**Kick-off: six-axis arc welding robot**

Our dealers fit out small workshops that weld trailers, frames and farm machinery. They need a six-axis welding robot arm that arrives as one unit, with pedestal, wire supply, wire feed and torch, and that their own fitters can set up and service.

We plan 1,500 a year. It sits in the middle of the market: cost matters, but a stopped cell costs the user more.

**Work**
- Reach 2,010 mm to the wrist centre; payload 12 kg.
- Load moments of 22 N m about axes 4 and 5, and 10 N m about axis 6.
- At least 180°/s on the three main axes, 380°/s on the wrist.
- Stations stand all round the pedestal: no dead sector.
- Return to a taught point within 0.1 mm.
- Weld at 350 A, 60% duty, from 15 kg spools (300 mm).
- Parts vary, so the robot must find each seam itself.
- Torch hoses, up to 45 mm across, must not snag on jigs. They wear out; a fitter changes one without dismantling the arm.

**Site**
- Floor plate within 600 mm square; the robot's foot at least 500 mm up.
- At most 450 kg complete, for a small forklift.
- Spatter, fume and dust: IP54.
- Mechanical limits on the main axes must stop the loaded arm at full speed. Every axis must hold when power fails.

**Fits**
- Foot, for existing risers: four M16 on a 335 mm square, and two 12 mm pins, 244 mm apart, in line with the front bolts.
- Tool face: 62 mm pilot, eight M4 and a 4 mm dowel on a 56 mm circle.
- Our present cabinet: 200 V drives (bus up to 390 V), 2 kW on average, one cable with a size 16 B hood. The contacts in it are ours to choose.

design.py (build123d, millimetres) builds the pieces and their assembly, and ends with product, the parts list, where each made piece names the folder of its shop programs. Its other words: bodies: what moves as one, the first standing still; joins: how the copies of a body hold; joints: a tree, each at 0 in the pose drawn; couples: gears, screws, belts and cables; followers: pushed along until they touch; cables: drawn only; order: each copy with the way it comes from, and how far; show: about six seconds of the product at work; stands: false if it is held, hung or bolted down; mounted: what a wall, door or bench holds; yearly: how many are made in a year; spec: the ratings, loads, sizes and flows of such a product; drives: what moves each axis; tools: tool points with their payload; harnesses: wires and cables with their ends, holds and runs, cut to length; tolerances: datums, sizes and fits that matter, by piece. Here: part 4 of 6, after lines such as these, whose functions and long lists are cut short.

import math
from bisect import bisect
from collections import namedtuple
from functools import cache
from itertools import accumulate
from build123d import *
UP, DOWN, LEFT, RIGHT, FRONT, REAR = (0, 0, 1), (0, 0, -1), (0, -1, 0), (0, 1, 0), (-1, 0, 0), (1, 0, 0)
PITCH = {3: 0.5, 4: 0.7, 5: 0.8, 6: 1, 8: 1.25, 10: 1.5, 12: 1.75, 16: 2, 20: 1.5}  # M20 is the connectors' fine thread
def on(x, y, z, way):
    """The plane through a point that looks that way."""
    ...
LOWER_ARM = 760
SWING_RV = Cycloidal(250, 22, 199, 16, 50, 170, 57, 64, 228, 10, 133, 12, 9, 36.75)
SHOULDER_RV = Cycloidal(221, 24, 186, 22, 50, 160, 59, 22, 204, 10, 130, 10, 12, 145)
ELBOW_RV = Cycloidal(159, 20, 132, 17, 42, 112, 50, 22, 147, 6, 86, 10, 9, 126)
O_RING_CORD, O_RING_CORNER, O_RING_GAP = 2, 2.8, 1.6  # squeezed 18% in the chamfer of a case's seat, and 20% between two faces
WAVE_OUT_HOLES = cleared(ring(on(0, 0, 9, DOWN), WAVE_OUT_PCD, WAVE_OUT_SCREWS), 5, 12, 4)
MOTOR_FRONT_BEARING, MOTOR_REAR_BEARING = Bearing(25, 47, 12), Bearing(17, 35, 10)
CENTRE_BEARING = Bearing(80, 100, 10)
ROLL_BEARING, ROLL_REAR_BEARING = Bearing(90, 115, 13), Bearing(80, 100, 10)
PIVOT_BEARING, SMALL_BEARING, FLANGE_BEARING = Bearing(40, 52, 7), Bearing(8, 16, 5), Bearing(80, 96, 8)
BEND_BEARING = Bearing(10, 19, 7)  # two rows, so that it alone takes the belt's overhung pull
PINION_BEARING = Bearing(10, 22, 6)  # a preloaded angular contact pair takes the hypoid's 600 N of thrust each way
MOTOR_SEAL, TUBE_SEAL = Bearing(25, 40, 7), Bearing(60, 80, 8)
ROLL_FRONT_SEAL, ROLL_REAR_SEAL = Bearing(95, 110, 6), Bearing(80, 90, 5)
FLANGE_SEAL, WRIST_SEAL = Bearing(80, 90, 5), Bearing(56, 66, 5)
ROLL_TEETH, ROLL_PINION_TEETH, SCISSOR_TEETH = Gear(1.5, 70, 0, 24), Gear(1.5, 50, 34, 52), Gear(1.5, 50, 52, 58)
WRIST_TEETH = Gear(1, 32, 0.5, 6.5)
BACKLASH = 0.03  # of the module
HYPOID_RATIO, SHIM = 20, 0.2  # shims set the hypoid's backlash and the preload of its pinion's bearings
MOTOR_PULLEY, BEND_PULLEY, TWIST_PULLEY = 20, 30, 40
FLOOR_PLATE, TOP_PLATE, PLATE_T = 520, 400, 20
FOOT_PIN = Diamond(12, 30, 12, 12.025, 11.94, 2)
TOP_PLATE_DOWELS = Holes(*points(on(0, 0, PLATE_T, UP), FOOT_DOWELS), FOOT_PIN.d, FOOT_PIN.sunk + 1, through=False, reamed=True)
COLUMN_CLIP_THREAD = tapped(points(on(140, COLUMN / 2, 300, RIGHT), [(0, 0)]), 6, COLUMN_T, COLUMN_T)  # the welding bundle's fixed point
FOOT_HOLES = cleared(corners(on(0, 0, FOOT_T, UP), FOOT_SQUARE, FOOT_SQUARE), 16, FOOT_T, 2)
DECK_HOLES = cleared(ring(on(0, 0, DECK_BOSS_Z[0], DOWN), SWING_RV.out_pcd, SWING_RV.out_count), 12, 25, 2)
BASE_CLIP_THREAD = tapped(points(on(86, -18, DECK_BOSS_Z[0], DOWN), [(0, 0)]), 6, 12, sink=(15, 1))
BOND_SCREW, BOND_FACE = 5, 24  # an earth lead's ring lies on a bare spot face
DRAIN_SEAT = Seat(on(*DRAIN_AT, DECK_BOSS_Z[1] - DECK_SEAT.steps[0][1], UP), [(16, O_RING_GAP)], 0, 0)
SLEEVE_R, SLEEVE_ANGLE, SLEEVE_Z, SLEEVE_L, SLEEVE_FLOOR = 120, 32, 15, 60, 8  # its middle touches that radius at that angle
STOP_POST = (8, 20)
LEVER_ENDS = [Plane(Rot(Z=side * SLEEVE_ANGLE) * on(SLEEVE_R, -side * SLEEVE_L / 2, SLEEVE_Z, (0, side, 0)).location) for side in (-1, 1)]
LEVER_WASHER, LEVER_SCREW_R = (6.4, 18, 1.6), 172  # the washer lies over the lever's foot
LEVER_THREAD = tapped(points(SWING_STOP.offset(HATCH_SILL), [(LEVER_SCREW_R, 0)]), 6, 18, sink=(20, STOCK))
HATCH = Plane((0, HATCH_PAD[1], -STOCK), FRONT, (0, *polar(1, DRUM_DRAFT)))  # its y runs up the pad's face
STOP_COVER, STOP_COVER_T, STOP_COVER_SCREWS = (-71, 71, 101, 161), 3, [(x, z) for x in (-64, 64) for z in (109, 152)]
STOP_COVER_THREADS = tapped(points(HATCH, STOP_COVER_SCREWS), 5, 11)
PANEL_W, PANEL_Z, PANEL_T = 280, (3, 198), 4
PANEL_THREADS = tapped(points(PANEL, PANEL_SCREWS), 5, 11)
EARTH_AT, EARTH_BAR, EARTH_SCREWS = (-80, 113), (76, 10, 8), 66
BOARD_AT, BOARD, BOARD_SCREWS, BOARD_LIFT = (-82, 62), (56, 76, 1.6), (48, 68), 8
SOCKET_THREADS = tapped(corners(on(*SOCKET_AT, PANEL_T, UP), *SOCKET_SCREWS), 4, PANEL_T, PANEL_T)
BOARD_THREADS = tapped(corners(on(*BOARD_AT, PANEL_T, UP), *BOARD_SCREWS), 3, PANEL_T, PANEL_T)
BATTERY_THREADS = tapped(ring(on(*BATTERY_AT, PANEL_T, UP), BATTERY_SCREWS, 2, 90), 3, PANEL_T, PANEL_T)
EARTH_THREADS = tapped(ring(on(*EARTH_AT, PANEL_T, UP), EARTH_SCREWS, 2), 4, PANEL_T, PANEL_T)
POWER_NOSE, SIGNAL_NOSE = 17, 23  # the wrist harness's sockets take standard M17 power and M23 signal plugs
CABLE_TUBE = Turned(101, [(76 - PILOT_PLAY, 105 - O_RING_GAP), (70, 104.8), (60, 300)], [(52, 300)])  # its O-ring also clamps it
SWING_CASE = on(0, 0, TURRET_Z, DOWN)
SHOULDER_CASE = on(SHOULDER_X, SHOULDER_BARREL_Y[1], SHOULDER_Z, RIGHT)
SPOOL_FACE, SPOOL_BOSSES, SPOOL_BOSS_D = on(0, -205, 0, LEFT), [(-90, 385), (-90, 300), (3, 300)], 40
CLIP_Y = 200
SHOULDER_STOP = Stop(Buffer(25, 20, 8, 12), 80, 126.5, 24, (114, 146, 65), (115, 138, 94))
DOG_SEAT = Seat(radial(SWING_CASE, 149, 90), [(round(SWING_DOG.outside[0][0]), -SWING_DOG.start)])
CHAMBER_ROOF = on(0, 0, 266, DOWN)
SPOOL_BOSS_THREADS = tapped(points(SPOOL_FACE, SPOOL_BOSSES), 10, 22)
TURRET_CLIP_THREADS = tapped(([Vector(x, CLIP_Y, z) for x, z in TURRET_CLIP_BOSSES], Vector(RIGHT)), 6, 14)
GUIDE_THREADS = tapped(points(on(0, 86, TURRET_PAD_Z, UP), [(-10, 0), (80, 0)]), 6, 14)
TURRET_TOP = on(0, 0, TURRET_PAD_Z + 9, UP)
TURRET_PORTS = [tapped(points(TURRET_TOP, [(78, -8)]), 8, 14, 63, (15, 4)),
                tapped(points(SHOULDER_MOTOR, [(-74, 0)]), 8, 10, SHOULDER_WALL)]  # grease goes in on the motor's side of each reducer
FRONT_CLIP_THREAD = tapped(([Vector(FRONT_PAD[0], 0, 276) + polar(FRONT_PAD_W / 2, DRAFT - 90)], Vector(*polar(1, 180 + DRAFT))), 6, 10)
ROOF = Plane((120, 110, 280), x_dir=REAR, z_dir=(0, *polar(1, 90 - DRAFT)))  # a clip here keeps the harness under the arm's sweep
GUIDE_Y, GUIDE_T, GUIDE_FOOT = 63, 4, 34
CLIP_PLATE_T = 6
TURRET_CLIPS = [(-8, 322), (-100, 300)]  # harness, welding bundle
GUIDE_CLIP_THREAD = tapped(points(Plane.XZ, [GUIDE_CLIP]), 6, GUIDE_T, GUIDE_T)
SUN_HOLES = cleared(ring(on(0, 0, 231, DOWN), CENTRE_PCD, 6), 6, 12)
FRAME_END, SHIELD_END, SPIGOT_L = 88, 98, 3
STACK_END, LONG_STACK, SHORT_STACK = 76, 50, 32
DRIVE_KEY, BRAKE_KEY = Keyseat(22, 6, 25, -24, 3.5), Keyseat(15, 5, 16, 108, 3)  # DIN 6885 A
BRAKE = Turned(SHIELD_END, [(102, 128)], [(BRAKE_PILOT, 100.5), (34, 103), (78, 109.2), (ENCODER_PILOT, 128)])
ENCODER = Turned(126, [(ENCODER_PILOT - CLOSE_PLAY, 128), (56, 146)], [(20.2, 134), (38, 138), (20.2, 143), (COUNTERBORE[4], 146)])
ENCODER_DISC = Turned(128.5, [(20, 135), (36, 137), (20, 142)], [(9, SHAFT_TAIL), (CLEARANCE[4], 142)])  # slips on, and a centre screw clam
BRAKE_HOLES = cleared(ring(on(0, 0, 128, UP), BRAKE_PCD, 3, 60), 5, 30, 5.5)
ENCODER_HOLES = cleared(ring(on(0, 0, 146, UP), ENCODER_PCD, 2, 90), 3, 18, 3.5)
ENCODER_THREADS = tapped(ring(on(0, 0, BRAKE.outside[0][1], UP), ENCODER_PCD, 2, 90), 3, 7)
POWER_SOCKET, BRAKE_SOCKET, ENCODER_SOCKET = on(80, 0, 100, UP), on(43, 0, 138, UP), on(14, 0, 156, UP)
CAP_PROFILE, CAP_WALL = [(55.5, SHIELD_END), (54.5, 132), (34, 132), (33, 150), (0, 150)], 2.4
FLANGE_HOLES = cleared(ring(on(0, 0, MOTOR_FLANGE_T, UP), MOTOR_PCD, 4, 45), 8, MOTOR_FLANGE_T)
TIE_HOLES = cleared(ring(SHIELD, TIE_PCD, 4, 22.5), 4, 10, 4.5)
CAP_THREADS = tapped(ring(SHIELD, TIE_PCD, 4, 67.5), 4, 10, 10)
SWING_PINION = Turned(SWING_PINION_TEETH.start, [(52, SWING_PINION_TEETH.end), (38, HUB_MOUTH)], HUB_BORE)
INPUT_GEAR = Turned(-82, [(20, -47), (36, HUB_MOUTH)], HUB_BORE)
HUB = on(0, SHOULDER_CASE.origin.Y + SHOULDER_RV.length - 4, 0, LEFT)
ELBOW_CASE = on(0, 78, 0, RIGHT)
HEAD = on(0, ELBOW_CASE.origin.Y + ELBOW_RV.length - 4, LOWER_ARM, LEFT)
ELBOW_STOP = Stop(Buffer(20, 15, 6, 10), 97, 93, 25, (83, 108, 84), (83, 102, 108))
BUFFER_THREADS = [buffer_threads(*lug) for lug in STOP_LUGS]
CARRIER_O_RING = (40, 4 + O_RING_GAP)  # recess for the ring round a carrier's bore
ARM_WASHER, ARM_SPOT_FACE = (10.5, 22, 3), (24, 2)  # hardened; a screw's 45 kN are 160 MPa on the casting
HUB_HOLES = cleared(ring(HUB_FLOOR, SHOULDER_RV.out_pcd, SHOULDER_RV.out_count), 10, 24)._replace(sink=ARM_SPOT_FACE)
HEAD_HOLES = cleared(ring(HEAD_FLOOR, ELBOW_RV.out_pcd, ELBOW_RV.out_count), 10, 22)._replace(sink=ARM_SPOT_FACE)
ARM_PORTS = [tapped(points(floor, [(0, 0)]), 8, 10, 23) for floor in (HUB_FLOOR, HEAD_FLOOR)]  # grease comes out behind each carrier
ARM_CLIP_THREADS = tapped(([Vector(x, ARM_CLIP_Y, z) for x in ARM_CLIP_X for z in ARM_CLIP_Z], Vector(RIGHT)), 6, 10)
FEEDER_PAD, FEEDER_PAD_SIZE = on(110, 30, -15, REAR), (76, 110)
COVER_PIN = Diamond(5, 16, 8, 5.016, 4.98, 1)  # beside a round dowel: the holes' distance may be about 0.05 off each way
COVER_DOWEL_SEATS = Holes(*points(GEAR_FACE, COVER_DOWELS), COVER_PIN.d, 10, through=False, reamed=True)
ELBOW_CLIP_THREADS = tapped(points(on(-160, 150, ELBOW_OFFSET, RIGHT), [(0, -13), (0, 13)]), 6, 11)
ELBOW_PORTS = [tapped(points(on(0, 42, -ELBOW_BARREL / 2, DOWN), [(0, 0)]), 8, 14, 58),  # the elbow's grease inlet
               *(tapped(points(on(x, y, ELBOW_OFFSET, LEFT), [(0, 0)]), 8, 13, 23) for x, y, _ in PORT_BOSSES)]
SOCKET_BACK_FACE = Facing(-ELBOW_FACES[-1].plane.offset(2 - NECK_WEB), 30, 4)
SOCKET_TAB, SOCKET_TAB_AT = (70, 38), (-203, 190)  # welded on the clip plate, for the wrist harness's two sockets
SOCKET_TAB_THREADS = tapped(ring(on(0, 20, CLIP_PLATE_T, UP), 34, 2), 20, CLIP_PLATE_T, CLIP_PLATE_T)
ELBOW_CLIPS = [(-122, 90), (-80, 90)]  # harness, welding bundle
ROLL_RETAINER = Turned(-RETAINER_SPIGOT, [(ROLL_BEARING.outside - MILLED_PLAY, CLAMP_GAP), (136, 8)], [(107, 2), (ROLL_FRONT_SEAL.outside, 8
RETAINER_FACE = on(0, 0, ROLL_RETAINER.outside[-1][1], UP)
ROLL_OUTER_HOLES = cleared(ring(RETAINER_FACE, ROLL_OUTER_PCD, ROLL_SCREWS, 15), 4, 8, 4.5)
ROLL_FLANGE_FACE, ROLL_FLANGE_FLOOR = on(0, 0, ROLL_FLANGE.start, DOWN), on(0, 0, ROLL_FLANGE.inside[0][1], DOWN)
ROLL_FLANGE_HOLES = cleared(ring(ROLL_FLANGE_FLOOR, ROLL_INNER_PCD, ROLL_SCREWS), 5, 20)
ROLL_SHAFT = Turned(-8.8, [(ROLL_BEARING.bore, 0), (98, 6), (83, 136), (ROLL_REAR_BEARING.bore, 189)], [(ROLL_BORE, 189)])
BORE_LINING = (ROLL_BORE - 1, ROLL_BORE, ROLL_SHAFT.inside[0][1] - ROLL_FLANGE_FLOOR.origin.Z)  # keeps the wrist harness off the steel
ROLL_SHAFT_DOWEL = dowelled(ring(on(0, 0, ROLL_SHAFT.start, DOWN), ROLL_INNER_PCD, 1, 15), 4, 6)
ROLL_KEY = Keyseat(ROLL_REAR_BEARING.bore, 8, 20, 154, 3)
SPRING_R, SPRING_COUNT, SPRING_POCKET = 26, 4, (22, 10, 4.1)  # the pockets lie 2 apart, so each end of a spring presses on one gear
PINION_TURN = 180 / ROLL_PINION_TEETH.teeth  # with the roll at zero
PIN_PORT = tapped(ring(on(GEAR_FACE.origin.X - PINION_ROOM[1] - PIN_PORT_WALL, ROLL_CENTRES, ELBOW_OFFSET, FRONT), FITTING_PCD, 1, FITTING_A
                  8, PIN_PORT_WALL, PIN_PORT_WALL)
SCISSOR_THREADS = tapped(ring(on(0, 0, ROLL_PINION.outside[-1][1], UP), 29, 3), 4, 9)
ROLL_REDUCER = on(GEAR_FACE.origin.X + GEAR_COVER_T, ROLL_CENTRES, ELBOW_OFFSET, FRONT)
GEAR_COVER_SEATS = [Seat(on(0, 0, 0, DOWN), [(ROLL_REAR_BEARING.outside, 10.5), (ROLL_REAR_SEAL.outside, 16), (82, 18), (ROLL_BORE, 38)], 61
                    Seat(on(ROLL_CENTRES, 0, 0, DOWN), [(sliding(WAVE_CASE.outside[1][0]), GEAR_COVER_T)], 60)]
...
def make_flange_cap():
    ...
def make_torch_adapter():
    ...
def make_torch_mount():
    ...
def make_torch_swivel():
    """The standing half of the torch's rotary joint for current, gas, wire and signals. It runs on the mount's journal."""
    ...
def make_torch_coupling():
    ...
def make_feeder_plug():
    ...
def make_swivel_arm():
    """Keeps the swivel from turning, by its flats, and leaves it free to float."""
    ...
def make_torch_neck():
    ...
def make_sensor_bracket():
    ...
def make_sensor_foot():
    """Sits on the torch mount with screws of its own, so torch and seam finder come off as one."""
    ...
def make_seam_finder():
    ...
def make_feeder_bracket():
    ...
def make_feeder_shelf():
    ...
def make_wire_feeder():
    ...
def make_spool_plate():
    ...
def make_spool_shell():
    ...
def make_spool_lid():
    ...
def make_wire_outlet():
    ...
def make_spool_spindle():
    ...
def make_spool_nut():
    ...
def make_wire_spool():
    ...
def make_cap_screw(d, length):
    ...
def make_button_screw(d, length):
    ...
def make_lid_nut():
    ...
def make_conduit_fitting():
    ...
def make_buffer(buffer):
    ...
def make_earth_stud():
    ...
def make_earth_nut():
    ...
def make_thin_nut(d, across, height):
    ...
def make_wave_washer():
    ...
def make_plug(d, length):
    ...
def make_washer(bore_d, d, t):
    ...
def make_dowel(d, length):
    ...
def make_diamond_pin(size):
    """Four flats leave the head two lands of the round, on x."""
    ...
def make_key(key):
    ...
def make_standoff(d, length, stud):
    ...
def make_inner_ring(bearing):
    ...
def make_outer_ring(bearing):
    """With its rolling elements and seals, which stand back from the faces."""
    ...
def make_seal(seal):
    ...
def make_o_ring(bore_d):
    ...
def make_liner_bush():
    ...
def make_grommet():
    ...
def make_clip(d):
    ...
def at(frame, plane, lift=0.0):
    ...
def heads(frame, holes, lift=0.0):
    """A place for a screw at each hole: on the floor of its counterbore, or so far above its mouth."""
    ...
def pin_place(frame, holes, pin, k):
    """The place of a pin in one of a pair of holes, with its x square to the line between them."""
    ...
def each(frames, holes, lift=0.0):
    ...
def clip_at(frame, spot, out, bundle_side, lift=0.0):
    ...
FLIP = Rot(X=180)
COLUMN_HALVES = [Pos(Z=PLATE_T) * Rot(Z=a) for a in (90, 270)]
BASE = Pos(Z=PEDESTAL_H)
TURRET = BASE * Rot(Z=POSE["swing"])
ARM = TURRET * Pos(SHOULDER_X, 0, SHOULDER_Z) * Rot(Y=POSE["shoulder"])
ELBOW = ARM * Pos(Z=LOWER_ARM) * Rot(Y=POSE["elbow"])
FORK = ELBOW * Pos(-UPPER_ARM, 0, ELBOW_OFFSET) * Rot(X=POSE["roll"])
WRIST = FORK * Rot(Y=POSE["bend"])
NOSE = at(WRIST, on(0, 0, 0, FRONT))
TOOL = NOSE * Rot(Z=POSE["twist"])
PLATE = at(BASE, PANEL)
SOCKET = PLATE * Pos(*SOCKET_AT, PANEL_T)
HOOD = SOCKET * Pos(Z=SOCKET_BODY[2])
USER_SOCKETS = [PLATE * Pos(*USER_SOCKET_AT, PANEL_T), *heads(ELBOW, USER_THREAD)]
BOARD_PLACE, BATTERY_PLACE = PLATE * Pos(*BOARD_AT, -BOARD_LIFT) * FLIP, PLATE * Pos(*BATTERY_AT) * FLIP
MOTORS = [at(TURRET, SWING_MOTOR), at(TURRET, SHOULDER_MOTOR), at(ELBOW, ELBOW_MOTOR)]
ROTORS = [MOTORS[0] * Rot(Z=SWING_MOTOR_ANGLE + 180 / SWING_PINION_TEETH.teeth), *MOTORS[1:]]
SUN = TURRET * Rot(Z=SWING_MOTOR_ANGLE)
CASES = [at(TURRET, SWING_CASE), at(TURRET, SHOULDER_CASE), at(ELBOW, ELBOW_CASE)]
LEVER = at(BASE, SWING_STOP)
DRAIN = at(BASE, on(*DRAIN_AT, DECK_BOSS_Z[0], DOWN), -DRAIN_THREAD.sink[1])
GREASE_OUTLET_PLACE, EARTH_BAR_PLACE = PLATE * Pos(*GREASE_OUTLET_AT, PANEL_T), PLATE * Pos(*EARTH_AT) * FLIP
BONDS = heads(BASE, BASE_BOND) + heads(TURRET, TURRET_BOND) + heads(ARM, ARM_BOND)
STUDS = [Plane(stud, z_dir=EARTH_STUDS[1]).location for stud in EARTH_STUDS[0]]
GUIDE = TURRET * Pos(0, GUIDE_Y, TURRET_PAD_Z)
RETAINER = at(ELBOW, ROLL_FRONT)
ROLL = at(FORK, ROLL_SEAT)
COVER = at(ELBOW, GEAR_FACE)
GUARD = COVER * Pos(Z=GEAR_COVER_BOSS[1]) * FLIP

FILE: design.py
FORK_GROMMETS, GUARD_GROMMETS = heads(FORK, GROMMET_HOLES), heads(GUARD, GUARD_STRAND_HOLES)
WAVES = [at(ELBOW, ROLL_REDUCER), at(FORK, BEND_REDUCER)]
FLANK_PLAY = math.degrees(2 * BACKLASH / ROLL_PINION_TEETH.teeth)  # the turn of a pinion from the middle of its play to a flank
WAVE_OUTPUTS = [WAVES[0] * Rot(Z=PINION_TURN + FLANK_PLAY), at(WRIST, BEND_REDUCER)]
SCISSOR = WAVE_OUTPUTS[0] * Rot(Z=-2 * FLANK_PLAY)
ROLL_MOTOR = WAVES[0] * Pos(Z=MOTOR_ADAPTER.start)
SIDES = [at(FORK, LEFT_SIDE), at(FORK, RIGHT_SIDE)]
WRIST_MOTORS = [at(FORK, BEND_MOTOR), at(FORK, TWIST_MOTOR)]
BEND_INPUT = at(FORK, on(0, 0, 0, LEFT))
GEAR_Y = TRAIN[0].origin.Y
STATIONS = [at(WRIST, station, -GEAR_Y) * Rot(Z=k % 2 * 180 / WRIST_TEETH.teeth) for k, station in enumerate(TRAIN)]
LID = at(WRIST, GEAR_CHEEK)
SMALL_BEARINGS = [*(s * Pos(Z=GEAR_Y - SMALL_BEARING.width) for s in STATIONS[:2]), STATIONS[1] * Pos(Z=GEAR_CHEEK.origin.Y),
                  STATIONS[0] * Pos(Z=PULLEY_Y - SMALL_BEARING.width)]
PINION_BEARINGS = [STATIONS[2] * Pos(Z=y) for y in (GEAR_Y - PINION_BEARING.width, GEAR_CHEEK.origin.Y)]
PULLEYS = [*(m * Pos(Z=WRIST_SERVO.shaft_l - PULLEY_BORE_L) for m in WRIST_MOTORS), *(s * Pos(Z=PULLEY_Y) for s in (BEND_INPUT, STATIONS[0]))]
BELTS = [side * Pos(Z=PULLEY_Y + 1.5 - FORK_HALF) * Rot(Z=math.degrees(math.atan2(v, u))) for side, (u, v) in zip(SIDES, (BEND_MOTOR_AT, TWIST_MOTOR_AT))]
SENSOR_PLACE = at(TOOL, TORCH_SEAT)
BRACKET = ELBOW * Pos(FEEDER_PAD.origin.X, FEEDER_PAD.origin.Y)
SPOOL = at(TURRET, SPOOL_FACE) * Pos(*SPOOL_AT, SPOOL_PLATE_T)
OUTLET = at(SPOOL, SADDLE)
SPOOL_LID = SPOOL * Pos(Z=SHELL_H - LID_LAP + LID_H) * FLIP
CLIP_FACE = CLIP_Y + CLIP_PLATE_T
TAB = ELBOW * Pos(SOCKET_TAB_AT[0], CLIP_FACE, SOCKET_TAB_AT[1])
WRIST_SOCKETS = heads(TAB, SOCKET_TAB_THREADS)
WRIST_SHELLS = [p * FLIP for p in heads(TAB, SOCKET_TAB_THREADS, -CLIP_PLATE_T)]
SHORT_POST, LONG_POST = 30, 50
MAIN_CLIPS = [clip_at(BASE, BASE_CLIP_THREAD.spots[0], DOWN, RIGHT, SHORT_POST - 1), clip_at(GUIDE, GUIDE_CLIP_THREAD.spots[0], LEFT, REAR, LONG_POST)]
ARM_CLIPS = [clip_at(TURRET, (TURRET_CLIPS[0][0], CLIP_FACE, TURRET_CLIPS[0][1]), RIGHT, (-1, 0, -1)),
             *(clip_at(ARM, spot, RIGHT, FRONT) for spot in ARM_CLIP_THREADS.spots[:2])]
ELBOW_CLIP = clip_at(ELBOW, (ELBOW_CLIPS[0][0], CLIP_FACE, ELBOW_CLIPS[0][1]), RIGHT, FRONT)
ROOF_CLIP = at(TURRET, ROOF) * Rot(Z=215)
BRANCH_CLIPS = [clip_at(COVER, spot, UP, side, LONG_POST - BRANCH_CLIP_THREADS.sink[1]) for spot, side in zip(BRANCH_CLIP_THREADS.spots, (FRONT, LEFT))]
WELD_CLIPS = [clip_at(at(TURRET, SPOOL_FACE), (*SPOOL_CLIPS[0], 0), DOWN, RIGHT),
              clip_at(at(TURRET, SPOOL_FACE), (*SPOOL_CLIPS[1], SPOOL_PLATE_T), UP, LEFT),
              clip_at(TURRET, (TURRET_CLIPS[1][0], CLIP_FACE, TURRET_CLIPS[1][1]), RIGHT, FRONT, SHORT_POST),
              *(clip_at(ARM, spot, RIGHT, REAR, SHORT_POST) for spot in ARM_CLIP_THREADS.spots[2:]),
              clip_at(ELBOW, (ELBOW_CLIPS[1][0], CLIP_FACE, ELBOW_CLIPS[1][1]), RIGHT, FRONT, SHORT_POST),
              clip_at(TURRET, FRONT_CLIP_THREAD.spots[0], FRONT_CLIP_THREAD.out, DOWN), clip_at(COLUMN_HALVES[1], COLUMN_CLIP_THREAD.spots[0], RIGHT, UP)]

if __name__ == "__main__":
    screw = make_cap_screw
    column_half, side_cover, user_socket, input_gear = make_column_half(), make_side_cover(), make_panel_socket(), make_input_gear()
    flange, frame, shield, shaft, cap = make_motor_flange(), make_motor_frame(), make_motor_shield(), make_motor_shaft(), make_motor_cap()
    brake, brake_disc, encoder, encoder_disc = make_brake(), make_brake_disc(), make_encoder(), make_encoder_disc()
    short_stator, short_rotor, potting = make_stator(SHORT_STACK), make_rotor(SHORT_STACK), make_lead_potting()
    wave_case, wave_output, wave_generator = make_wave_case(), make_wave_output(), make_wave_generator()
    wrist_case, wrist_rotor, motor_plate = make_servo_case(WRIST_SERVO), make_servo_rotor(WRIST_SERVO), make_motor_plate()
    motor_pulley, wrist_gear = make_pulley(MOTOR_PULLEY), make_wrist_gear()
    front_bearing, rear_bearing, o_ring = Pos(Z=5), Pos(Z=FRAME_END - SPIGOT_L), Pos(Z=-O_RING_CORD / 2)
    in_gap = Pos(Z=O_RING_GAP / 2)
    assembly = Compound(children=[
        Location() * make_floor_plate(),  # Floor plate-1
        *[p * column_half for p in COLUMN_HALVES],  # Column half
        BASE * Pos(Z=-PLATE_T) * make_top_plate(),  # Top plate-1
        *[p * make_earth_stud() for p in STUDS],  # Earth stud
        *[p * Pos(Z=8) * make_earth_nut() for p in STUDS],  # Earth nut
        pin_place(BASE * Pos(Z=-PLATE_T), TOP_PLATE_DOWELS, FOOT_PIN, 0) * make_dowel(FOOT_PIN.d, FOOT_PIN.length),  # Foot dowel-1
        pin_place(BASE * Pos(Z=-PLATE_T), TOP_PLATE_DOWELS, FOOT_PIN, 1) * make_diamond_pin(FOOT_PIN),  # Foot diamond pin-1

        BASE * make_base(),  # Base-1
        *[p * make_washer(17, 30, 3) for p in heads(BASE, FOOT_HOLES)],  # Foot washer
        *[p * screw(16, 45) for p in heads(BASE, FOOT_HOLES, 3)],  # Foot bolt
        PLATE * make_connector_plate(),  # Connector plate-1
        *[p * screw(5, 12) for p in heads(BASE, PANEL_THREADS, PANEL_T)],  # Panel screw
        SOCKET * make_base_socket(),  # Base socket-1
        *[p * screw(4, 10) for p in heads(PLATE, SOCKET_THREADS, 5)],  # Socket screw
        HOOD * make_cable_hood(),  # Cable hood-1
        *[p * user_socket for p in USER_SOCKETS],  # User socket
        USER_SOCKETS[0] * make_user_plug(),  # User plug-1
        USER_SOCKETS[1] * make_user_cap(),  # User cap-1
        at(ELBOW, SOCKET_BACK_FACE.plane) * make_back_shell("Back shell"),  # Back shell-1
        GREASE_OUTLET_PLACE * make_grease_outlet(),  # Grease outlet-1
        GREASE_OUTLET_PLACE * Pos(Z=-PANEL_T) * FLIP * make_thin_nut(12, 18, 6),  # Outlet nut-1
        DRAIN * make_drain_elbow(),  # Drain elbow-1
        at(BASE, DRAIN_SEAT.plane, -O_RING_GAP) * in_gap * make_o_ring(12),  # Drain O-ring-1
        LEVER * make_stop_lever(),  # Stop lever-1
        *[at(LEVER, face, SLEEVE_FLOOR) * make_plug(*STOP_POST) for face in LEVER_ENDS],  # Stop post
        *[at(LEVER, face) * FLIP * make_stop_sleeve() for face in LEVER_ENDS],  # Stop sleeve
        *[p * make_washer(*LEVER_WASHER) for p in heads(BASE, LEVER_THREAD)],  # Lever washer
        *[p * screw(6, 14) for p in heads(BASE, LEVER_THREAD, LEVER_WASHER[2])],  # Lever screw
        at(BASE, HATCH) * make_stop_cover(),  # Stop cover-1
        *[p * make_button_screw(5, 12) for p in heads(BASE, STOP_COVER_THREADS, STOP_COVER_T)],  # Stop cover screw
        BASE * make_deck_bush(),  # Deck bush-1
        *[p * FLIP * make_standoff(3, BOARD_LIFT, 4) for p in heads(PLATE, BOARD_THREADS, -PANEL_T)],  # Board standoff
        BOARD_PLACE * make_junction_board(),  # Junction board-1
        *[p * FLIP * screw(3, 6) for p in heads(PLATE, BOARD_THREADS, -PANEL_T - BOARD_LIFT - BOARD[2])],  # Board screw
        BATTERY_PLACE * make_battery_pack(),  # Battery pack-1
        *[p * FLIP * screw(3, 6) for p in heads(PLATE, BATTERY_THREADS, -PANEL_T - 3)],  # Battery screw
        EARTH_BAR_PLACE * make_earth_bar(),  # Earth bar-1
        *[p * FLIP * screw(4, 12) for p in heads(PLATE, EARTH_THREADS, -PANEL_T - EARTH_BAR[2] - 0.5)],  # Earth screw
        *[p * FLIP * make_washer(4.3, 8, 0.5) for p in heads(PLATE, EARTH_THREADS, -PANEL_T - EARTH_BAR[2])],  # Earth washer
        *[p * make_washer(5.3, 10, 1) for p in BONDS],  # Bond washer
        *[p * Pos(Z=1) * screw(BOND_SCREW, 10) for p in BONDS],  # Bond screw
        BASE * make_cable_tube(),  # Cable tube-1
        BASE * Pos(Z=CABLE_TUBE.outside[0][1]) * in_gap * make_o_ring(CABLE_TUBE.outside[1][0]),  # Tube O-ring-1
        at(BASE, SWING_CASE) * make_reducer_carrier(SWING_RV),  # Swing reducer carrier-1
        *[p * screw(12, 40) for p in heads(BASE, DECK_HOLES)],  # Deck screw
        TURRET * make_turret(),  # Turret-1
        at(TURRET, DOG_SEAT.plane) * make_swing_dog(),  # Swing dog-1
        at(TURRET, TURRET_TOP) * make_harness_seal(),  # Harness seal-1
        CASES[0] * make_reducer_case(SWING_RV),  # Swing reducer case-1
        CASES[0] * o_ring * make_o_ring(SWING_RV.pilot),  # Swing O-ring-1
        *[p * screw(10, 40) for p in heads(CASES[0], case_holes(SWING_RV))],  # Swing case screw
        SUN * make_swing_sun(),  # Swing reducer sun-1
        SUN * make_centre_gear(),  # Centre gear-1
        *[p * screw(6, 25) for p in heads(SUN, SUN_HOLES)],  # Centre gear screw
        at(TURRET, CHAMBER_ROOF) * FLIP * make_inner_ring(CENTRE_BEARING),  # Centre bearing inner ring-1
        at(TURRET, CHAMBER_ROOF) * FLIP * make_outer_ring(CENTRE_BEARING),  # Centre bearing outer ring-1
        at(TURRET, CHAMBER_ROOF, -20) * make_seal(TUBE_SEAL),  # Tube seal-1
        ROTORS[0] * make_swing_pinion(),  # Swing pinion-1
        *[r * input_gear for r in ROTORS[1:2]],  # Shoulder input gear
        *[r * input_gear for r in ROTORS[2:]],  # Elbow input gear
        *[r * Pos(Z=z) * FLIP * screw(8, 55) for r, z in zip(ROTORS, (SWING_PINION.start, INPUT_GEAR.start, INPUT_GEAR.start))],  # Shaft end screw
        *[m * flange for m in MOTORS],  # Motor flange
        *[m * frame for m in MOTORS],  # Motor frame
        *[m * shield for m in MOTORS],  # Motor shield
        *[m * cap for m in MOTORS],  # Motor cap
        *[m * potting for m in MOTORS],  # Lead potting
        *[r * shaft for r in ROTORS],  # Motor shaft
        *[m * short_stator for m in MOTORS[::2]],  # Short stator
        *[r * short_rotor for r in ROTORS[::2]],  # Short rotor
        MOTORS[1] * make_stator(LONG_STACK),  # Long stator-1
        ROTORS[1] * make_rotor(LONG_STACK),  # Long rotor-1
        *[m * Pos(Z=2) * FLIP * make_seal(MOTOR_SEAL) for m in MOTORS],  # Motor seal
        *[m * front_bearing * make_inner_ring(MOTOR_FRONT_BEARING) for m in MOTORS],  # Front bearing inner ring
        *[m * front_bearing * make_outer_ring(MOTOR_FRONT_BEARING) for m in MOTORS],  # Front bearing outer ring
        *[m * rear_bearing * make_inner_ring(MOTOR_REAR_BEARING) for m in MOTORS],  # Rear bearing inner ring
        *[m * rear_bearing * make_outer_ring(MOTOR_REAR_BEARING) for m in MOTORS],  # Rear bearing outer ring
        *[m * rear_bearing * Pos(Z=MOTOR_REAR_BEARING.width) * make_wave_washer() for m in MOTORS],  # Wave washer
        *[r * make_key(DRIVE_KEY) for r in ROTORS],  # Drive key
        *[r * make_key(BRAKE_KEY) for r in ROTORS],  # Brake key
        *[m * brake for m in MOTORS],  # Brake
        *[r * brake_disc for r in ROTORS],  # Brake disc
        *[m * encoder for m in MOTORS],  # Encoder
        *[r * encoder_disc for r in ROTORS],  # Encoder disc
        *[r * Pos(Z=ENCODER_DISC.outside[-1][1]) * screw(4, 10) for r in ROTORS],  # Encoder hub screw
        *[m * Pos(BRAKE_SOCKET.origin.X, 0, BRAKE.outside[0][1]) * in_gap * make_o_ring(12) for m in MOTORS],  # Brake O-ring
        *[m * Pos(ENCODER_SOCKET.origin.X, 0, ENCODER.outside[-1][1]) * in_gap * make_o_ring(16) for m in MOTORS],  # Encoder O-ring
        *[p * screw(4, 90) for p in each(MOTORS, TIE_HOLES)],  # Tie screw
        *[p * screw(5, 35) for p in each(MOTORS, BRAKE_HOLES)],  # Brake screw
        *[p * screw(3, 20) for p in each(MOTORS, ENCODER_HOLES)],  # Encoder screw
        *[p * screw(4, 10) for p in each(MOTORS, CAP_THREADS, CAP_WALL)],  # Cap screw
        *[p * screw(8, 25) for p in each(MOTORS, FLANGE_HOLES)],  # Motor bolt
        *[p * make_plug(8, 8) for ports in TURRET_PORTS for p in heads(TURRET, ports)],  # Grease plug
        CASES[1] * make_reducer_case(SHOULDER_RV),  # Shoulder reducer case-1
        CASES[1] * o_ring * make_o_ring(SHOULDER_RV.pilot),  # Shoulder O-ring-1
        *[p * screw(10, 40) for p in heads(CASES[1], case_holes(SHOULDER_RV))],  # Shoulder case screw
        at(ARM, on(0, SHOULDER_CASE.origin.Y, 0, RIGHT)) * make_reducer_carrier(SHOULDER_RV),  # Shoulder reducer carrier-1
        ARM * make_lower_arm(),  # Lower arm-1
        *[p * make_buffer(SHOULDER_STOP.buffer) for thread in BUFFER_THREADS[0] for p in heads(ARM, thread)],  # Shoulder buffer
        *[p * make_buffer(ELBOW_STOP.buffer) for thread in BUFFER_THREADS[1] for p in heads(ARM, thread)],  # Elbow buffer
        *[p * make_washer(*ARM_WASHER) for p in heads(ARM, HUB_HOLES) + heads(ARM, HEAD_HOLES)],  # Arm washer
        *[at(ARM, face, -CARRIER_O_RING[1]) * in_gap * make_o_ring(CARRIER_O_RING[0] - 2 * O_RING_CORD) for face in (HUB, HEAD)],  # Carrier O-ring
        *[p * screw(10, 45) for p in heads(ARM, HUB_HOLES, ARM_WASHER[2])],  # Hub screw
        *[p * screw(10, 40) for p in heads(ARM, HEAD_HOLES, ARM_WASHER[2])],  # Head screw
        *[p * make_plug(8, 8) for port in ARM_PORTS for p in heads(ARM, port)],  # Grease plug
        at(ARM * Pos(Z=LOWER_ARM), ELBOW_CASE) * make_reducer_carrier(ELBOW_RV),  # Elbow reducer carrier-1
        CASES[2] * make_reducer_case(ELBOW_RV),  # Elbow reducer case-1
        CASES[2] * o_ring * make_o_ring(ELBOW_RV.pilot),  # Elbow O-ring-1
        *[p * screw(6, 35) for p in heads(CASES[2], case_holes(ELBOW_RV))],  # Elbow case screw
        ELBOW * make_elbow_housing(),  # Elbow housing-1
        *[p * make_plug(8, 8) for port in ELBOW_PORTS for p in heads(ELBOW, port, -3)],  # Grease plug
        *[p * make_plug(8, 8) for p in heads(ELBOW, PIN_PORT)],  # Pin port plug
        RETAINER * Pos(Z=ROLL_RETAINER.start) * FLIP * make_outer_ring(ROLL_BEARING),  # Roll bearing outer ring-1
        ROLL * FLIP * make_inner_ring(ROLL_BEARING),  # Roll bearing inner ring-1
        RETAINER * make_roll_retainer(),  # Roll retainer-1
        *[p * screw(4, 16) for p in heads(RETAINER, ROLL_OUTER_HOLES)],  # Roll bearing screw
        at(RETAINER, RETAINER_FACE) * FLIP * make_seal(ROLL_FRONT_SEAL),  # Roll front seal-1
        ROLL * make_roll_flange(),  # Roll flange-1
        *[p * screw(5, 30) for p in heads(ROLL, ROLL_FLANGE_HOLES)],  # Roll flange screw
        *[p * make_dowel(4, 10) for p in heads(ROLL, ROLL_SHAFT_DOWEL, -5)],  # Roll dowel
        ROLL * make_roll_shaft(),  # Roll shaft-1
        at(ROLL, -ROLL_FLANGE_FLOOR) * make_washer(*BORE_LINING),  # Bore lining-1
        ROLL * make_key(ROLL_KEY),  # Roll key-1
        ROLL * Pos(Z=ROLL_SHAFT.outside[2][1]) * make_roll_gear(),  # Roll gear-1
        COVER * make_gear_cover(),  # Gear cover-1
        pin_place(ELBOW, COVER_DOWEL_SEATS, COVER_PIN, 0) * make_dowel(COVER_PIN.d, COVER_PIN.length),  # Cover dowel-1
        pin_place(ELBOW, COVER_DOWEL_SEATS, COVER_PIN, 1) * make_diamond_pin(COVER_PIN),  # Cover diamond pin-1
        *[p * screw(5, 30) for p in heads(COVER, GEAR_COVER_HOLES)],  # Gear cover screw
        *[p * make_plug(6, 5) for p in heads(WAVES[1], INPUT_CAP_PORTS) + heads(LID, LID_PORT)],  # Small grease plug
        *[p * make_plug(6, 5) for port in WRIST_PORTS for p in heads(WRIST, port, -0.5)],  # Small grease plug
        COVER * make_inner_ring(ROLL_REAR_BEARING),  # Steady bearing inner ring-1
        COVER * make_outer_ring(ROLL_REAR_BEARING),  # Steady bearing outer ring-1
        COVER * Pos(Z=GEAR_COVER_SEATS[0].steps[1][1]) * FLIP * make_seal(ROLL_REAR_SEAL),  # Roll rear seal-1
        GUARD * make_bore_guard(),  # Bore guard-1
        *[p * screw(3, 10) for p in heads(GUARD, BORE_GUARD_HOLES)],  # Guard screw
        *[w * wave_case for w in WAVES],  # Circular spline
        *[w * wave_output for w in WAVE_OUTPUTS],  # Flexspline
        *[w * wave_generator for w in WAVES],  # Wave generator
        *[p * screw(5, 16) for p in each(WAVE_OUTPUTS, WAVE_OUT_HOLES)],  # Flexspline screw
        *[p * screw(3, 20) for p in heads(WAVES[0], ADAPTER_HOLES) + heads(WAVES[1], INPUT_CAP_HOLES)],  # Spline screw
        *[w * Pos(Z=2) * screw(3, 8) for w in WAVES],  # Generator screw
        WAVE_OUTPUTS[0] * make_roll_pinion(),  # Roll pinion-1
        SCISSOR * make_scissor_gear(),  # Scissor gear-1
        *[at(SCISSOR * Rot(Z=FLANK_PLAY + k * 360 / SPRING_COUNT), on(0, SPRING_R, SCISSOR_TEETH.start, REAR)) * make_scissor_spring() for k in range(SPRING_COUNT)],  # Scissor spring
        *[p * make_washer(4.3, 15, 1) for p in heads(WAVE_OUTPUTS[0], SCISSOR_THREADS)],  # Scissor washer
        *[p * make_button_screw(4, 8) for p in heads(WAVE_OUTPUTS[0], SCISSOR_THREADS, 1)],  # Scissor screw
        WAVES[0] * make_motor_adapter(),  # Motor adapter-1
        ROLL_MOTOR * make_servo_case(ROLL_SERVO),  # Roll motor-1
        ROLL_MOTOR * make_servo_rotor(ROLL_SERVO),  # Roll motor rotor-1
        *[p * screw(4, 16) for p in heads(WAVES[0], ADAPTER_THREADS, 8)],  # Roll motor screw
        FORK * make_arm_tube(),  # Arm tube-1
        *[p * make_washer(*ROOT_WASHER) for p in heads(FORK, TUBE_ROOT_HOLES)],  # Tube root washer
        *[p * screw(6, 25) for p in heads(FORK, TUBE_ROOT_HOLES, ROOT_WASHER[2])],  # Tube root screw
        *[p * make_dowel(5, 16) for seat in TUBE_DOWELS for p in heads(FORK, seat, -8)],  # Tube dowel
        *[p * screw(6, 25) for p in heads(FORK, TUBE_HOLES)],  # Fork screw
        FORK * make_fork(),  # Fork-1
        *[p * make_grommet() for p in FORK_GROMMETS + GUARD_GROMMETS],  # Grommet
        at(FORK, BULKHEAD, -LINER_AHEAD) * make_fork_liner(),  # Fork liner-1
        at(FORK, BULKHEAD, -LINER_AHEAD) * make_liner_bush(),  # Liner bush-1
        *[p * Pos(Z=-sunk) * make_plug(8, 8) for holes in FORK_USER_THREADS for p, sunk in zip(heads(FORK, holes), FORK_PLUGS_SUNK)],  # Blanking plug
        *[s * side_cover for s in SIDES],  # Side cover
        *[s * Pos(*spot, COVER_SEAT) * screw(4, 12) for s in SIDES for spot in SIDE_SCREWS],  # Side cover screw
        *[m * wrist_case for m in WRIST_MOTORS],  # Wrist motor
        *[m * wrist_rotor for m in WRIST_MOTORS],  # Wrist motor rotor
        *[m * motor_plate for m in WRIST_MOTORS],  # Motor plate
        *[p * make_button_screw(4, 8) for p in each(WRIST_MOTORS, servo_threads(WRIST_SERVO)[1], MOTOR_PLATE[2])],  # Wrist motor screw
        *[m * Pos(*spot, MOTOR_PLATE[2]) * make_button_screw(4, 8) for m in WRIST_MOTORS for spot in MOTOR_PLATE_SLOTS],  # Motor plate screw
        *[p * motor_pulley for p in PULLEYS[:2]],  # Motor pulley
        PULLEYS[2] * make_pulley(BEND_PULLEY),  # Bend pulley-1
        PULLEYS[3] * make_pulley(TWIST_PULLEY),  # Twist pulley-1
        *[p * Pos(Z=PULLEY_BORE_L + 1.5) * screw(3, 8) for p in PULLEYS],  # Pulley screw
        BELTS[0] * make_belt(BEND_PULLEY, BEND_MOTOR_AT),  # Bend belt-1
        BELTS[1] * make_belt(TWIST_PULLEY, TWIST_MOTOR_AT),  # Twist belt-1
        WAVES[1] * make_input_cap(),  # Input cap-1
        BEND_INPUT * make_bend_shaft(),  # Bend shaft-1
        BEND_INPUT * Pos(Z=PULLEY_Y - BEND_BEARING.width) * make_inner_ring(BEND_BEARING),  # Bend bearing inner ring-1
        BEND_INPUT * Pos(Z=PULLEY_Y - BEND_BEARING.width) * make_outer_ring(BEND_BEARING),  # Bend bearing outer ring-1
        *[p * make_inner_ring(SMALL_BEARING) for p in SMALL_BEARINGS],  # Small bearing inner ring
        *[p * make_outer_ring(SMALL_BEARING) for p in SMALL_BEARINGS],  # Small bearing outer ring
        WRIST * make_wrist_body(),  # Wrist body-1
        STATIONS[0] * make_twist_shaft(),  # Twist shaft-1
        STATIONS[1] * make_idler_shaft(),  # Idler shaft-1
        STATIONS[2] * make_hypoid_pinion(),  # Hypoid pinion-1
        *[p * make_inner_ring(PINION_BEARING) for p in PINION_BEARINGS],  # Pinion bearing inner ring
        *[p * make_outer_ring(PINION_BEARING) for p in PINION_BEARINGS],  # Pinion bearing outer ring
        PINION_BEARINGS[1] * Pos(Z=PINION_BEARING.width) * make_pinion_screw(),  # Pinion screw-1
        PINION_BEARINGS[1] * Pos(Z=PINION_BEARING.width) * make_washer(18, 21.8, SHIM),  # Pinion shim-1
        *[s * Pos(Z=GEAR_Y) * wrist_gear for s in STATIONS],  # Wrist gear
        *[s * make_key(WRIST_KEY) for s in STATIONS],  # Wrist key
        LID * make_gear_lid(),  # Gear lid-1
        *[p * make_dowel(3, 10) for p in heads(WRIST, LID_DOWEL_SEATS, -5)],  # Lid dowel
        *[p * screw(3, 10) for p in heads(LID, LID_HOLES)],  # Gear lid screw
        LID * make_pivot(),  # Pivot-1
        *[p * screw(4, 12) for p in heads(LID, PIVOT_HOLES)],  # Pivot screw
        LID * Pos(Z=10) * make_inner_ring(PIVOT_BEARING),  # Pivot bearing inner ring-1
        LID * Pos(Z=10) * make_outer_ring(PIVOT_BEARING),  # Pivot bearing outer ring-1
        NOSE * Pos(Z=-WRIST_REAR.origin.X) * make_seal(WRIST_SEAL),  # Wrist seal-1

        NOSE * Pos(Z=80) * make_inner_ring(FLANGE_BEARING),  # Flange bearing inner ring-1
        NOSE * Pos(Z=80) * make_outer_ring(FLANGE_BEARING),  # Flange bearing outer ring-1
        NOSE * make_flange_cap(),  # Flange cap-1
        NOSE * Pos(Z=95) * FLIP * make_seal(FLANGE_SEAL),  # Flange seal-1
        *[p * screw(3, 10) for p in heads(NOSE, FLANGE_CAP_HOLES)],  # Flange cap screw
        TOOL * make_tool_flange(),  # Tool flange-1
        TOOL * Pos(Z=TOOL_FLANGE.outside[1][1] - SHIM) * make_washer(*FLANGE_SHIM, SHIM),  # Flange shim-1
        TOOL * make_hypoid_ring(),  # Hypoid ring-1
        TOOL * Pos(Z=HYPOID_RING.outside[-1][1]) * make_ring_shim(),  # Ring shim-1
        *[p * screw(3, 12) for p in heads(TOOL, HYPOID_HOLES)],  # Hypoid screw
        TOOL * make_torch_adapter(),  # Torch adapter-1
        *[p * screw(4, 12) for p in heads(TOOL, TORCH_ADAPTER_HOLES)],  # Adapter screw
        *[p * make_dowel(4, 10) for seat in ADAPTER_DOWELS for p in heads(TOOL, seat, -5)],  # Torch dowel
        TOOL * make_torch_mount(),  # Torch mount-1
        NOSE * make_torch_swivel(),  # Torch swivel-1
        NOSE * make_torch_coupling(),  # Torch coupling-1
        NOSE * Pos(Z=-WRIST_REAR.origin.X) * make_swivel_arm(),  # Swivel arm-1
        *[p * screw(4, 10) for p in heads(WRIST, SWIVEL_THREADS, SWIVEL_ARM[2])],  # Swivel screw
        TOOL * make_torch_neck(),  # Torch neck-1
        *[p * screw(5, 20) for p in heads(TOOL, TORCH_HOLES)],  # Torch screw
        SENSOR_PLACE * make_sensor_foot(),  # Sensor foot-1
        *[p * screw(5, 12) for p in heads(SENSOR_PLACE, SENSOR_FOOT_HOLES)],  # Sensor foot screw
        SENSOR_PLACE * make_sensor_bracket(),  # Sensor bracket-1
        SENSOR_PLACE * make_seam_finder(),  # Seam finder-1
        *[p * make_button_screw(4, 8) for p in heads(SENSOR_PLACE, SENSOR_HOLES)],  # Sensor screw
        BRACKET * make_feeder_bracket(),  # Feeder bracket-1
        *[p * screw(10, 20) for p in heads(BRACKET, BRACKET_HOLES)],  # Bracket screw
        ELBOW * Pos(Z=SHELF_Z) * make_feeder_shelf(),  # Feeder shelf-1
        ELBOW * make_wire_feeder(),  # Wire feeder-1
        at(ELBOW, FEEDER_OUTLET) * make_feeder_plug(),  # Feeder plug-1
        *[p * screw(6, 16) for p in heads(ELBOW, FEEDER_THREADS, BRACKET_T)],  # Feeder screw
        at(TURRET, SPOOL_FACE) * make_spool_plate(),  # Spool plate-1
        *[p * screw(10, 25) for p in heads(TURRET, SPOOL_BOSS_THREADS, SPOOL_PLATE_T)],  # Spool plate screw
        SPOOL * make_spool_shell(),  # Spool shell-1
        SPOOL * make_spool_spindle(),  # Spool spindle-1
        *[p * screw(6, 14) for p in heads(SPOOL, SPINDLE_HOLES)],  # Spindle screw
        SPOOL * make_wire_spool(),  # Wire spool-1
        SPOOL * make_spool_nut(),  # Spool nut-1
        OUTLET * make_wire_outlet(),  # Wire outlet-1
        *[p * make_button_screw(3, 10) for p in heads(OUTLET, SADDLE_THREADS, SHELL_WALL)],  # Outlet screw
        at(OUTLET, OUTLET_MOUTH) * make_conduit_fitting(),  # Conduit fitting-1
        SPOOL_LID * make_spool_lid(),  # Spool lid-1
        *[p * make_lid_nut() for hole in LID_NUT_HOLES for p in heads(SPOOL, hole)],  # Lid nut
        *[p * make_button_screw(4, 8) for hole in LID_SCREW_HOLES for p in heads(SPOOL_LID, hole)],  # Spool lid screw
        GUIDE * make_cable_guide(),  # Cable guide-1
        at(TURRET, on(0, CLIP_FACE, 0, LEFT)) * make_turret_clip_plate(),  # Turret clip plate-1
        at(ELBOW, on(0, CLIP_FACE, 0, LEFT)) * make_elbow_clip_plate(),  # Elbow clip plate-1
        TAB * make_socket_tab(),  # Socket tab-1
        WRIST_SOCKETS[0] * make_panel_socket(POWER_NOSE),  # Power socket-1
        WRIST_SOCKETS[1] * make_panel_socket(SIGNAL_NOSE),  # Signal socket-1
        WRIST_SHELLS[0] * make_back_shell("Power back shell"),  # Power back shell-1
        WRIST_SHELLS[1] * make_back_shell("Signal back shell"),  # Signal back shell-1
        *[p * screw(6, 14) for p in heads(TURRET, GUIDE_THREADS, GUIDE_T) + heads(TURRET, TURRET_CLIP_THREADS, CLIP_PLATE_T)],  # Guide screw
        *[p * make_washer(*PLATE_SPACER) for p in heads(ELBOW, ELBOW_CLIP_THREADS)],  # Plate spacer
        *[p * screw(6, 65) for p in heads(ELBOW, ELBOW_CLIP_THREADS, PLATE_SPACER[2] + CLIP_PLATE_T)],  # Spacer screw
        *[p * Pos(Z=-SHORT_POST) * make_standoff(6, SHORT_POST, 8) for p in MAIN_CLIPS[:1] + WELD_CLIPS[2:6]],  # Short standoff
        *[p * Pos(Z=-LONG_POST) * make_standoff(6, LONG_POST, 8) for p in BRANCH_CLIPS + MAIN_CLIPS[1:]],  # Long standoff
        *[p * make_clip(MAIN_BUNDLE) for p in MAIN_CLIPS],  # Main clip
        *[p * make_clip(ARM_BUNDLE) for p in ARM_CLIPS + [ROOF_CLIP]],  # Arm clip
        ELBOW_CLIP * make_clip(ELBOW_BUNDLE),  # Elbow clip-1
        *[p * make_clip(BRANCH_BUNDLE) for p in BRANCH_CLIPS],  # Branch clip
        *[p * make_clip(WELD_BUNDLE) for p in WELD_CLIPS],  # Weld clip
        *[p * FLIP * make_thin_nut(6, 10, 3) for p in heads(GUIDE, GUIDE_CLIP_THREAD, -GUIDE_T)],  # Standoff nut
        *[p * Pos(Z=CLIP_LEGS) * screw(6, 8) for p in MAIN_CLIPS + ARM_CLIPS + [ELBOW_CLIP] + BRANCH_CLIPS + WELD_CLIPS + [ROOF_CLIP]],  # Clip screw
    ])


# ---------------------------------------------------------------- the product

def spot(frame, *local):
    return [round(v, 3) for v in (frame * Pos(*local or (0, 0, 0))).position]


def way(frame, local=UP):
    return [round(v, 6) for v in ((frame * Pos(*local)).position - frame.position).normalized()]


def copies(name, count, first=1):
    return [f"{name}-{k}" for k in range(first, first + count)]


def share(name, count, k):
    """The k-th set of so many copies."""
    return copies(name, count, (k - 1) * count + 1)


def one(*names, k=1):
    return [f"{name}-{k}" for name in names]


def rings(name, k=1):
    return one(f"{name} inner ring", f"{name} outer ring", k=k)


def threads(*sets):
    return [{"male": False, "d": h.thread, "pitch": PITCH[h.thread], "from": list(s), "to": list(s - h.out * h.thread_depth)} for h in sets for s in h.spots]


def on_axis(d, start, end, male=True, pitch=None):
    return [{"male": male, "d": d, "pitch": pitch or PITCH[d], "from": [0, 0, start], "to": [0, 0, end]}]


def bought(what, material, finish, grams, **more):
    return {"bought": what, "material": material, "finish": finish, "grams": grams, **more}


BLUE, BLACK, DARK = "#1550c0 paint", "#1c1c1e paint", "#3a3a3a paint"
IRON, A356, ALUMINIUM, S235, C45, CRMO = "cast iron", "aluminium A356", "aluminium 6061-T6", "mild steel S235", "steel C45", "alloy steel 42CrMo4"
# Lower arm, elbow housing, arm tube, fork and wrist body are sent out for heat treatment to T6 before they are milled.
# The swing dog is turned from quenched and tempered bar, which yields at 750 MPa.
MADE = {
    "Floor plate": (S235, DARK), "Column half": (S235, DARK), "Top plate": (S235, DARK),
    "Base": (IRON, BLUE), "Connector plate": (S235, BLUE), "Junction board": ("FR4", "green"), "Cable tube": (C45, "steel"),
    "Turret": (IRON, BLUE), "Centre gear": (CRMO, "steel"), "Swing pinion": (CRMO, "steel"),
    "Motor flange": (A356, BLACK), "Motor frame": ("aluminium 6063-T6", BLACK), "Motor shield": (A356, BLACK), "Motor shaft": (C45, "steel"),
    "Motor cap": ("PA6-GF30 V0", "black plastic"),
    "Lower arm": (A356, BLUE), "Elbow housing": (A356, BLUE), "Gear cover": (A356, BLUE), "Roll shaft": (CRMO, "steel"), "Roll gear": (CRMO, "steel"),
    "Roll pinion": (CRMO, "steel"), "Bore guard": ("acetal (POM)", "black plastic"), "Motor adapter": (ALUMINIUM, "aluminium"),
    "Arm tube": (A356, BLUE), "Fork": (A356, BLUE), "Side cover": ("aluminium A380", BLUE), "Motor plate": (S235, "zinc steel"),
    "Input cap": (ALUMINIUM, "aluminium"), "Bend shaft": (C45, "steel"), "Twist shaft": (C45, "steel"), "Idler shaft": (C45, "steel"),
    "Wrist body": (A356, BLUE), "Wrist gear": (CRMO, "steel"), "Gear lid": (ALUMINIUM, BLUE), "Pivot": (C45, "steel"),
    "Flange cap": (ALUMINIUM, BLUE), "Tool flange": (CRMO, "blackened steel"), "Torch adapter": ("phenolic laminate", "black plastic"),
    "Sensor bracket": ("aluminium 5052-H32", DARK), "Feeder bracket": (S235, BLACK), "Feeder shelf": (S235, BLACK), "Spool plate": (S235, BLACK),
    "Spool shell": ("ABS", "#38383a plastic"), "Spool lid": ("ABS", "#38383a plastic"),
    "Cable guide": (S235, BLUE), "Turret clip plate": (S235, BLACK), "Elbow clip plate": (S235, BLACK),
    "Fork liner": ("PA6", "black plastic"), "Wire outlet": ("acetal (POM)", "black plastic"), "Sensor foot": ("aluminium 5052-H32", DARK),
    "Stop lever": ("cast steel", "blackened steel"), "Swing dog": (CRMO, "blackened steel"), "Roll retainer": (C45, BLUE), "Roll flange": (C45, BLUE),
    "Scissor gear": (CRMO, "steel"), "Socket tab": (S235, BLACK), "Stop sleeve": (S235, "blackened steel"), "Stop cover": (S235, BLUE),
    "Deck bush": ("acetal (POM)", "black plastic")}
# Cap screws are class 12.9. Every screw in metal but the earth and bond screws goes in with thread lock, which also seals the through holes.
STANDARD = {
    "Foot dowel": "ISO2338 12x30", "Foot washer": "ISO7089 M16", "Foot bolt": "ISO4762 M16x45", "Panel screw": "ISO4762 M5x12",
    "Socket screw": "ISO4762 M4x10", "Board screw": "ISO4762 M3x6", "Battery screw": "ISO4762 M3x6", "Earth screw": "ISO4762 M4x12",
    "Tube O-ring": "ORING 70x2", "Deck screw": "ISO4762 M12x40", "Swing O-ring": "ORING 199x2", "Swing case screw": "ISO4762 M10x40",
    "Centre gear screw": "ISO4762 M6x25", "Shaft end screw": "ISO4762 M8x55", "Tie screw": "ISO4762 M4x90", "Brake screw": "ISO4762 M5x35",
    "Encoder screw": "ISO4762 M3x20", "Cap screw": "ISO4762 M4x10", "Motor bolt": "ISO4762 M8x25", "Grease plug": "ISO4026 M8x8",
    "Shoulder O-ring": "ORING 186x2", "Shoulder case screw": "ISO4762 M10x40", "Hub screw": "ISO4762 M10x45", "Head screw": "ISO4762 M10x40",
    "Elbow O-ring": "ORING 132x2", "Elbow case screw": "ISO4762 M6x35", "Roll bearing screw": "ISO4762 M4x16", "Cover dowel": "ISO2338 5x16",
    "Gear cover screw": "ISO4762 M5x30", "Small grease plug": "ISO4026 M6x5", "Guard screw": "ISO4762 M3x10", "Flexspline screw": "ISO4762 M5x16",
    "Spline screw": "ISO4762 M3x20", "Generator screw": "ISO4762 M3x8", "Roll motor screw": "ISO4762 M4x16", "Tube root screw": "ISO4762 M6x25",
    "Fork screw": "ISO4762 M6x25", "Side cover screw": "ISO4762 M4x12", "Wrist motor screw": "ISO7380 M4x8",
    "Motor plate screw": "ISO7380 M4x8", "Pulley screw": "ISO4762 M3x8", "Lid dowel": "ISO2338 3x10", "Gear lid screw": "ISO4762 M3x10",
    "Pivot screw": "ISO4762 M4x12", "Flange cap screw": "ISO4762 M3x10", "Hypoid screw": "ISO4762 M3x12", "Adapter screw": "ISO4762 M4x12",
    "Torch screw": "ISO4762 M5x20", "Sensor screw": "ISO7380 M4x8", "Bracket screw": "ISO4762 M10x20", "Feeder screw": "ISO4762 M6x16",
    "Spool plate screw": "ISO4762 M10x25", "Spindle screw": "ISO4762 M6x14", "Spool lid screw": "ISO7380 M4x8", "Guide screw": "ISO4762 M6x14",
    "Clip screw": "ISO4762 M6x8", "Standoff nut": "ISO4035 M6", "Outlet nut": "ISO4035 M12", "Swivel screw": "ISO4762 M4x10", "Bond screw": "ISO4762 M5x10",
    "Carrier O-ring": "ORING 36x2", "Brake O-ring": "ORING 12x2", "Encoder O-ring": "ORING 16x2", "Blanking plug": "ISO4026 M8x8",
    "Outlet screw": "ISO7380 M3x10", "Spacer screw": "ISO4762 M6x65", "Earth nut": "ISO4032 M10", "Drain O-ring": "ORING 12x2",
    "Roll flange screw": "ISO4762 M5x30", "Roll dowel": "ISO2338 4x10", "Tube dowel": "ISO2338 5x16", "Torch dowel": "ISO2338 4x10",
    "Scissor screw": "ISO7380 M4x8", "Sensor foot screw": "ISO4762 M5x12", "Stop post": "ISO4026 M8x20", "Lever screw": "ISO4762 M6x14",
    "Stop cover screw": "ISO7380 M5x12", "Encoder hub screw": "ISO4762 M4x10", "Pin port plug": "ISO4026 M8x8"}
BEARINGS = {  # name as sold, grams
    "Centre bearing": ("thin section bearing 80 x 100 x 10, radial, 15 kN", 150), "Front bearing": ("ball bearing 6005-2RS, 25 x 47 x 12", 80),
    "Rear bearing": ("ball bearing 6003-2RS, 17 x 35 x 10", 40), "Roll bearing": ("crossed roller bearing SX011818, 90 x 115 x 13, static 47 kN", 400),
    "Steady bearing": ("thin section bearing 61816, 80 x 100 x 10, radial, 15 kN", 150), "Small bearing": ("ball bearing 688-2RS, 8 x 16 x 5", 4),
    "Pivot bearing": ("thin section bearing 40 x 52 x 7, radial, sealed, 3.4 kN", 34), "Flange bearing": ("crossed roller bearing 80 x 96 x 8, 11.3 kN", 110),
    "Bend bearing": ("double row angular contact ball bearing 3800-2RS, 10 x 19 x 7", 8),
    "Pinion bearing": ("angular contact ball bearing 7900 C, 10 x 22 x 6, 3 kN, static 1.5 kN", 9)}
SEALS = {"Tube seal": TUBE_SEAL, "Motor seal": MOTOR_SEAL, "Roll front seal": ROLL_FRONT_SEAL, "Roll rear seal": ROLL_REAR_SEAL, "Wrist seal": WRIST_SEAL,
         "Flange seal": FLANGE_SEAL}
KEYS = {"Drive key": DRIVE_KEY, "Brake key": BRAKE_KEY, "Roll key": ROLL_KEY, "Wrist key": WRIST_KEY}
CLIPS = {"Main clip": MAIN_BUNDLE, "Arm clip": ARM_BUNDLE, "Elbow clip": ELBOW_BUNDLE, "Branch clip": BRANCH_BUNDLE, "Weld clip": WELD_BUNDLE}
RV_1 = "hollow cycloidal reducer with main bearings, size 100C, 36.75 to 1, 980 N m"
RV_2 = "cycloidal reducer with main bearings, size 125N, 145 to 1, 1225 N m"
RV_3 = "cycloidal reducer with main bearings, size 42N, 126 to 1, 412 N m"
WAVE = "strain wave reducer, flat unit 20 with sealed crossed roller bearing, 50 to 1, 25 N m"
HYPOID = "hypoid reducer set, lapped pinion and ring, 3 and 60 teeth, 20 to 1, 20 N m"
# Both are wound for speed: at the shoulder's 5,075 rpm their back EMF is 169 V.
SHORT_KIT = "frameless AC servo motor 115 x 32, 200 V, 5.4 N m and 9.8 A at stall, 0.55 N m/A, 1.4 kW, 5500 rpm"
LONG_KIT = "frameless AC servo motor 115 x 50, 200 V, 8.3 N m and 15.1 A at stall, 0.55 N m/A, 2.1 kW, 5500 rpm"
BRAKE_UNIT = "spring-applied brake 12 N m, 24 V, 10 W, bore 15"
ENCODER_UNIT = "blind hollow-shaft absolute encoder, centre fixing, 24 bit, multi-turn with battery input, 5 V"
SERVO_200 = "AC servo motor 60 mm, 200 V, 200 W, 0.64 N m, 6000 rpm, with shaft seal, 24 V brake and absolute encoder"
SERVO_150 = "AC servo motor 40 mm, 200 V, 150 W, 0.48 N m, 6000 rpm, with 24 V brake and absolute encoder"
CONNECTOR = ("heavy-duty connector set size 16 B, bulkhead socket and lever-locked hood, earthed frame with four slots: "
             "module 3 x 40 A at 690 V, double module 20 x 16 A at 500 V (both 600 V to UL), module 36 x 4 A at 50 V")
TORCH = "air-cooled MIG robot torch 350 A for endless rotation, with insulated rotary joint, collision switch and 22 degree neck"
SPOOL_HUB = "wire spool hub with drag brake, for 300 mm spools"
UNITS = {
    **{f"{name} {part} ring": bought(what, "bearing steel", "ground steel", grams * portion)
       for name, (what, grams) in BEARINGS.items() for part, portion in (("inner", 0.4), ("outer", 0.6))},
    **{name: bought(f"rotary shaft seal {s.bore} x {s.outside} x {s.width}, type A, nbr", "rubber NBR", "black rubber", s.outside / 4) for name, s in SEALS.items()},
    **{name: bought(f"parallel key DIN 6885 A {k.width} x {key_height(k)} x {k.length}", C45, "steel", round(k.width * key_height(k) * k.length / 135, 1))
       for name, k in KEYS.items()},
    **{name: bought(f"cushioned cable clip for a bundle of {d} mm, M6", "zinc steel", "black rubber", d) for name, d in CLIPS.items()},
    **{name: bought(f"hexagon standoff M{d} x {length}, male and female", "steel", "zinc steel", grams,
                    threads=on_axis(d, 0, -stud) + on_axis(d, length, length - 2 * d, False))
       for name, d, length, stud, grams in (("Board standoff", 3, BOARD_LIFT, 4, 1.5), ("Short standoff", 6, SHORT_POST, 8, 19), ("Long standoff", 6, LONG_POST, 8, 33))},
    "Swing reducer case": bought(RV_1, "alloy steel", "blackened steel", 7000),
    "Swing reducer carrier": bought(RV_1, "alloy steel", "steel", 11200, threads=threads(carrier_threads(SWING_RV))),
    "Swing reducer sun": bought(RV_1, "alloy steel", "steel", 1600),
    "Shoulder reducer case": bought(RV_2, "alloy steel", BLUE, 4700),
    "Shoulder reducer carrier": bought(RV_2, "alloy steel", "steel", 9200, threads=threads(carrier_threads(SHOULDER_RV))),
    "Shoulder input gear": bought(RV_2, "alloy steel", "steel", 280),
    "Elbow reducer case": bought(RV_3, "alloy steel", BLUE, 2200),
    "Elbow reducer carrier": bought(RV_3, "alloy steel", "steel", 4100, threads=threads(carrier_threads(ELBOW_RV))),
    "Elbow input gear": bought(RV_3, "alloy steel", "steel", 280),
    "Short stator": bought(SHORT_KIT, "laminated silicon steel", "black plastic", 1900), "Short rotor": bought(SHORT_KIT, "steel with magnets", "nickel", 690),
    "Long stator": bought(LONG_KIT, "laminated silicon steel", "black plastic", 2750), "Long rotor": bought(LONG_KIT, "steel with magnets", "nickel", 1080),
    "Brake": bought(BRAKE_UNIT, S235, "zinc steel", 1350, threads=threads(ENCODER_THREADS)), "Brake disc": bought(BRAKE_UNIT, "steel", "blackened steel", 150),
    "Encoder": bought(ENCODER_UNIT, "aluminium", "aluminium", 90), "Encoder disc": bought(ENCODER_UNIT, "steel", "steel", 35),
    "Circular spline": bought(WAVE, "alloy steel", "steel", 340), "Flexspline": bought(WAVE, "alloy steel", "bright steel", 190),
    "Wave generator": bought(WAVE, "bearing steel", "bright steel", 90),
    "Hypoid pinion": bought(HYPOID, "hardened steel", "steel", 24, threads=threads(PINION_THREAD)), "Hypoid ring": bought(HYPOID, "hardened steel", "steel", 260),
    "Roll motor": bought(SERVO_200, "aluminium", BLACK, 1150),
    "Roll motor rotor": bought(SERVO_200, "steel", "steel", 250, threads=threads(servo_threads(ROLL_SERVO)[0])),
    "Wrist motor": bought(SERVO_150, "aluminium", BLACK, 680, threads=threads(servo_threads(WRIST_SERVO)[1])),
    "Wrist motor rotor": bought(SERVO_150, "steel", "steel", 120, threads=threads(servo_threads(WRIST_SERVO)[0])),
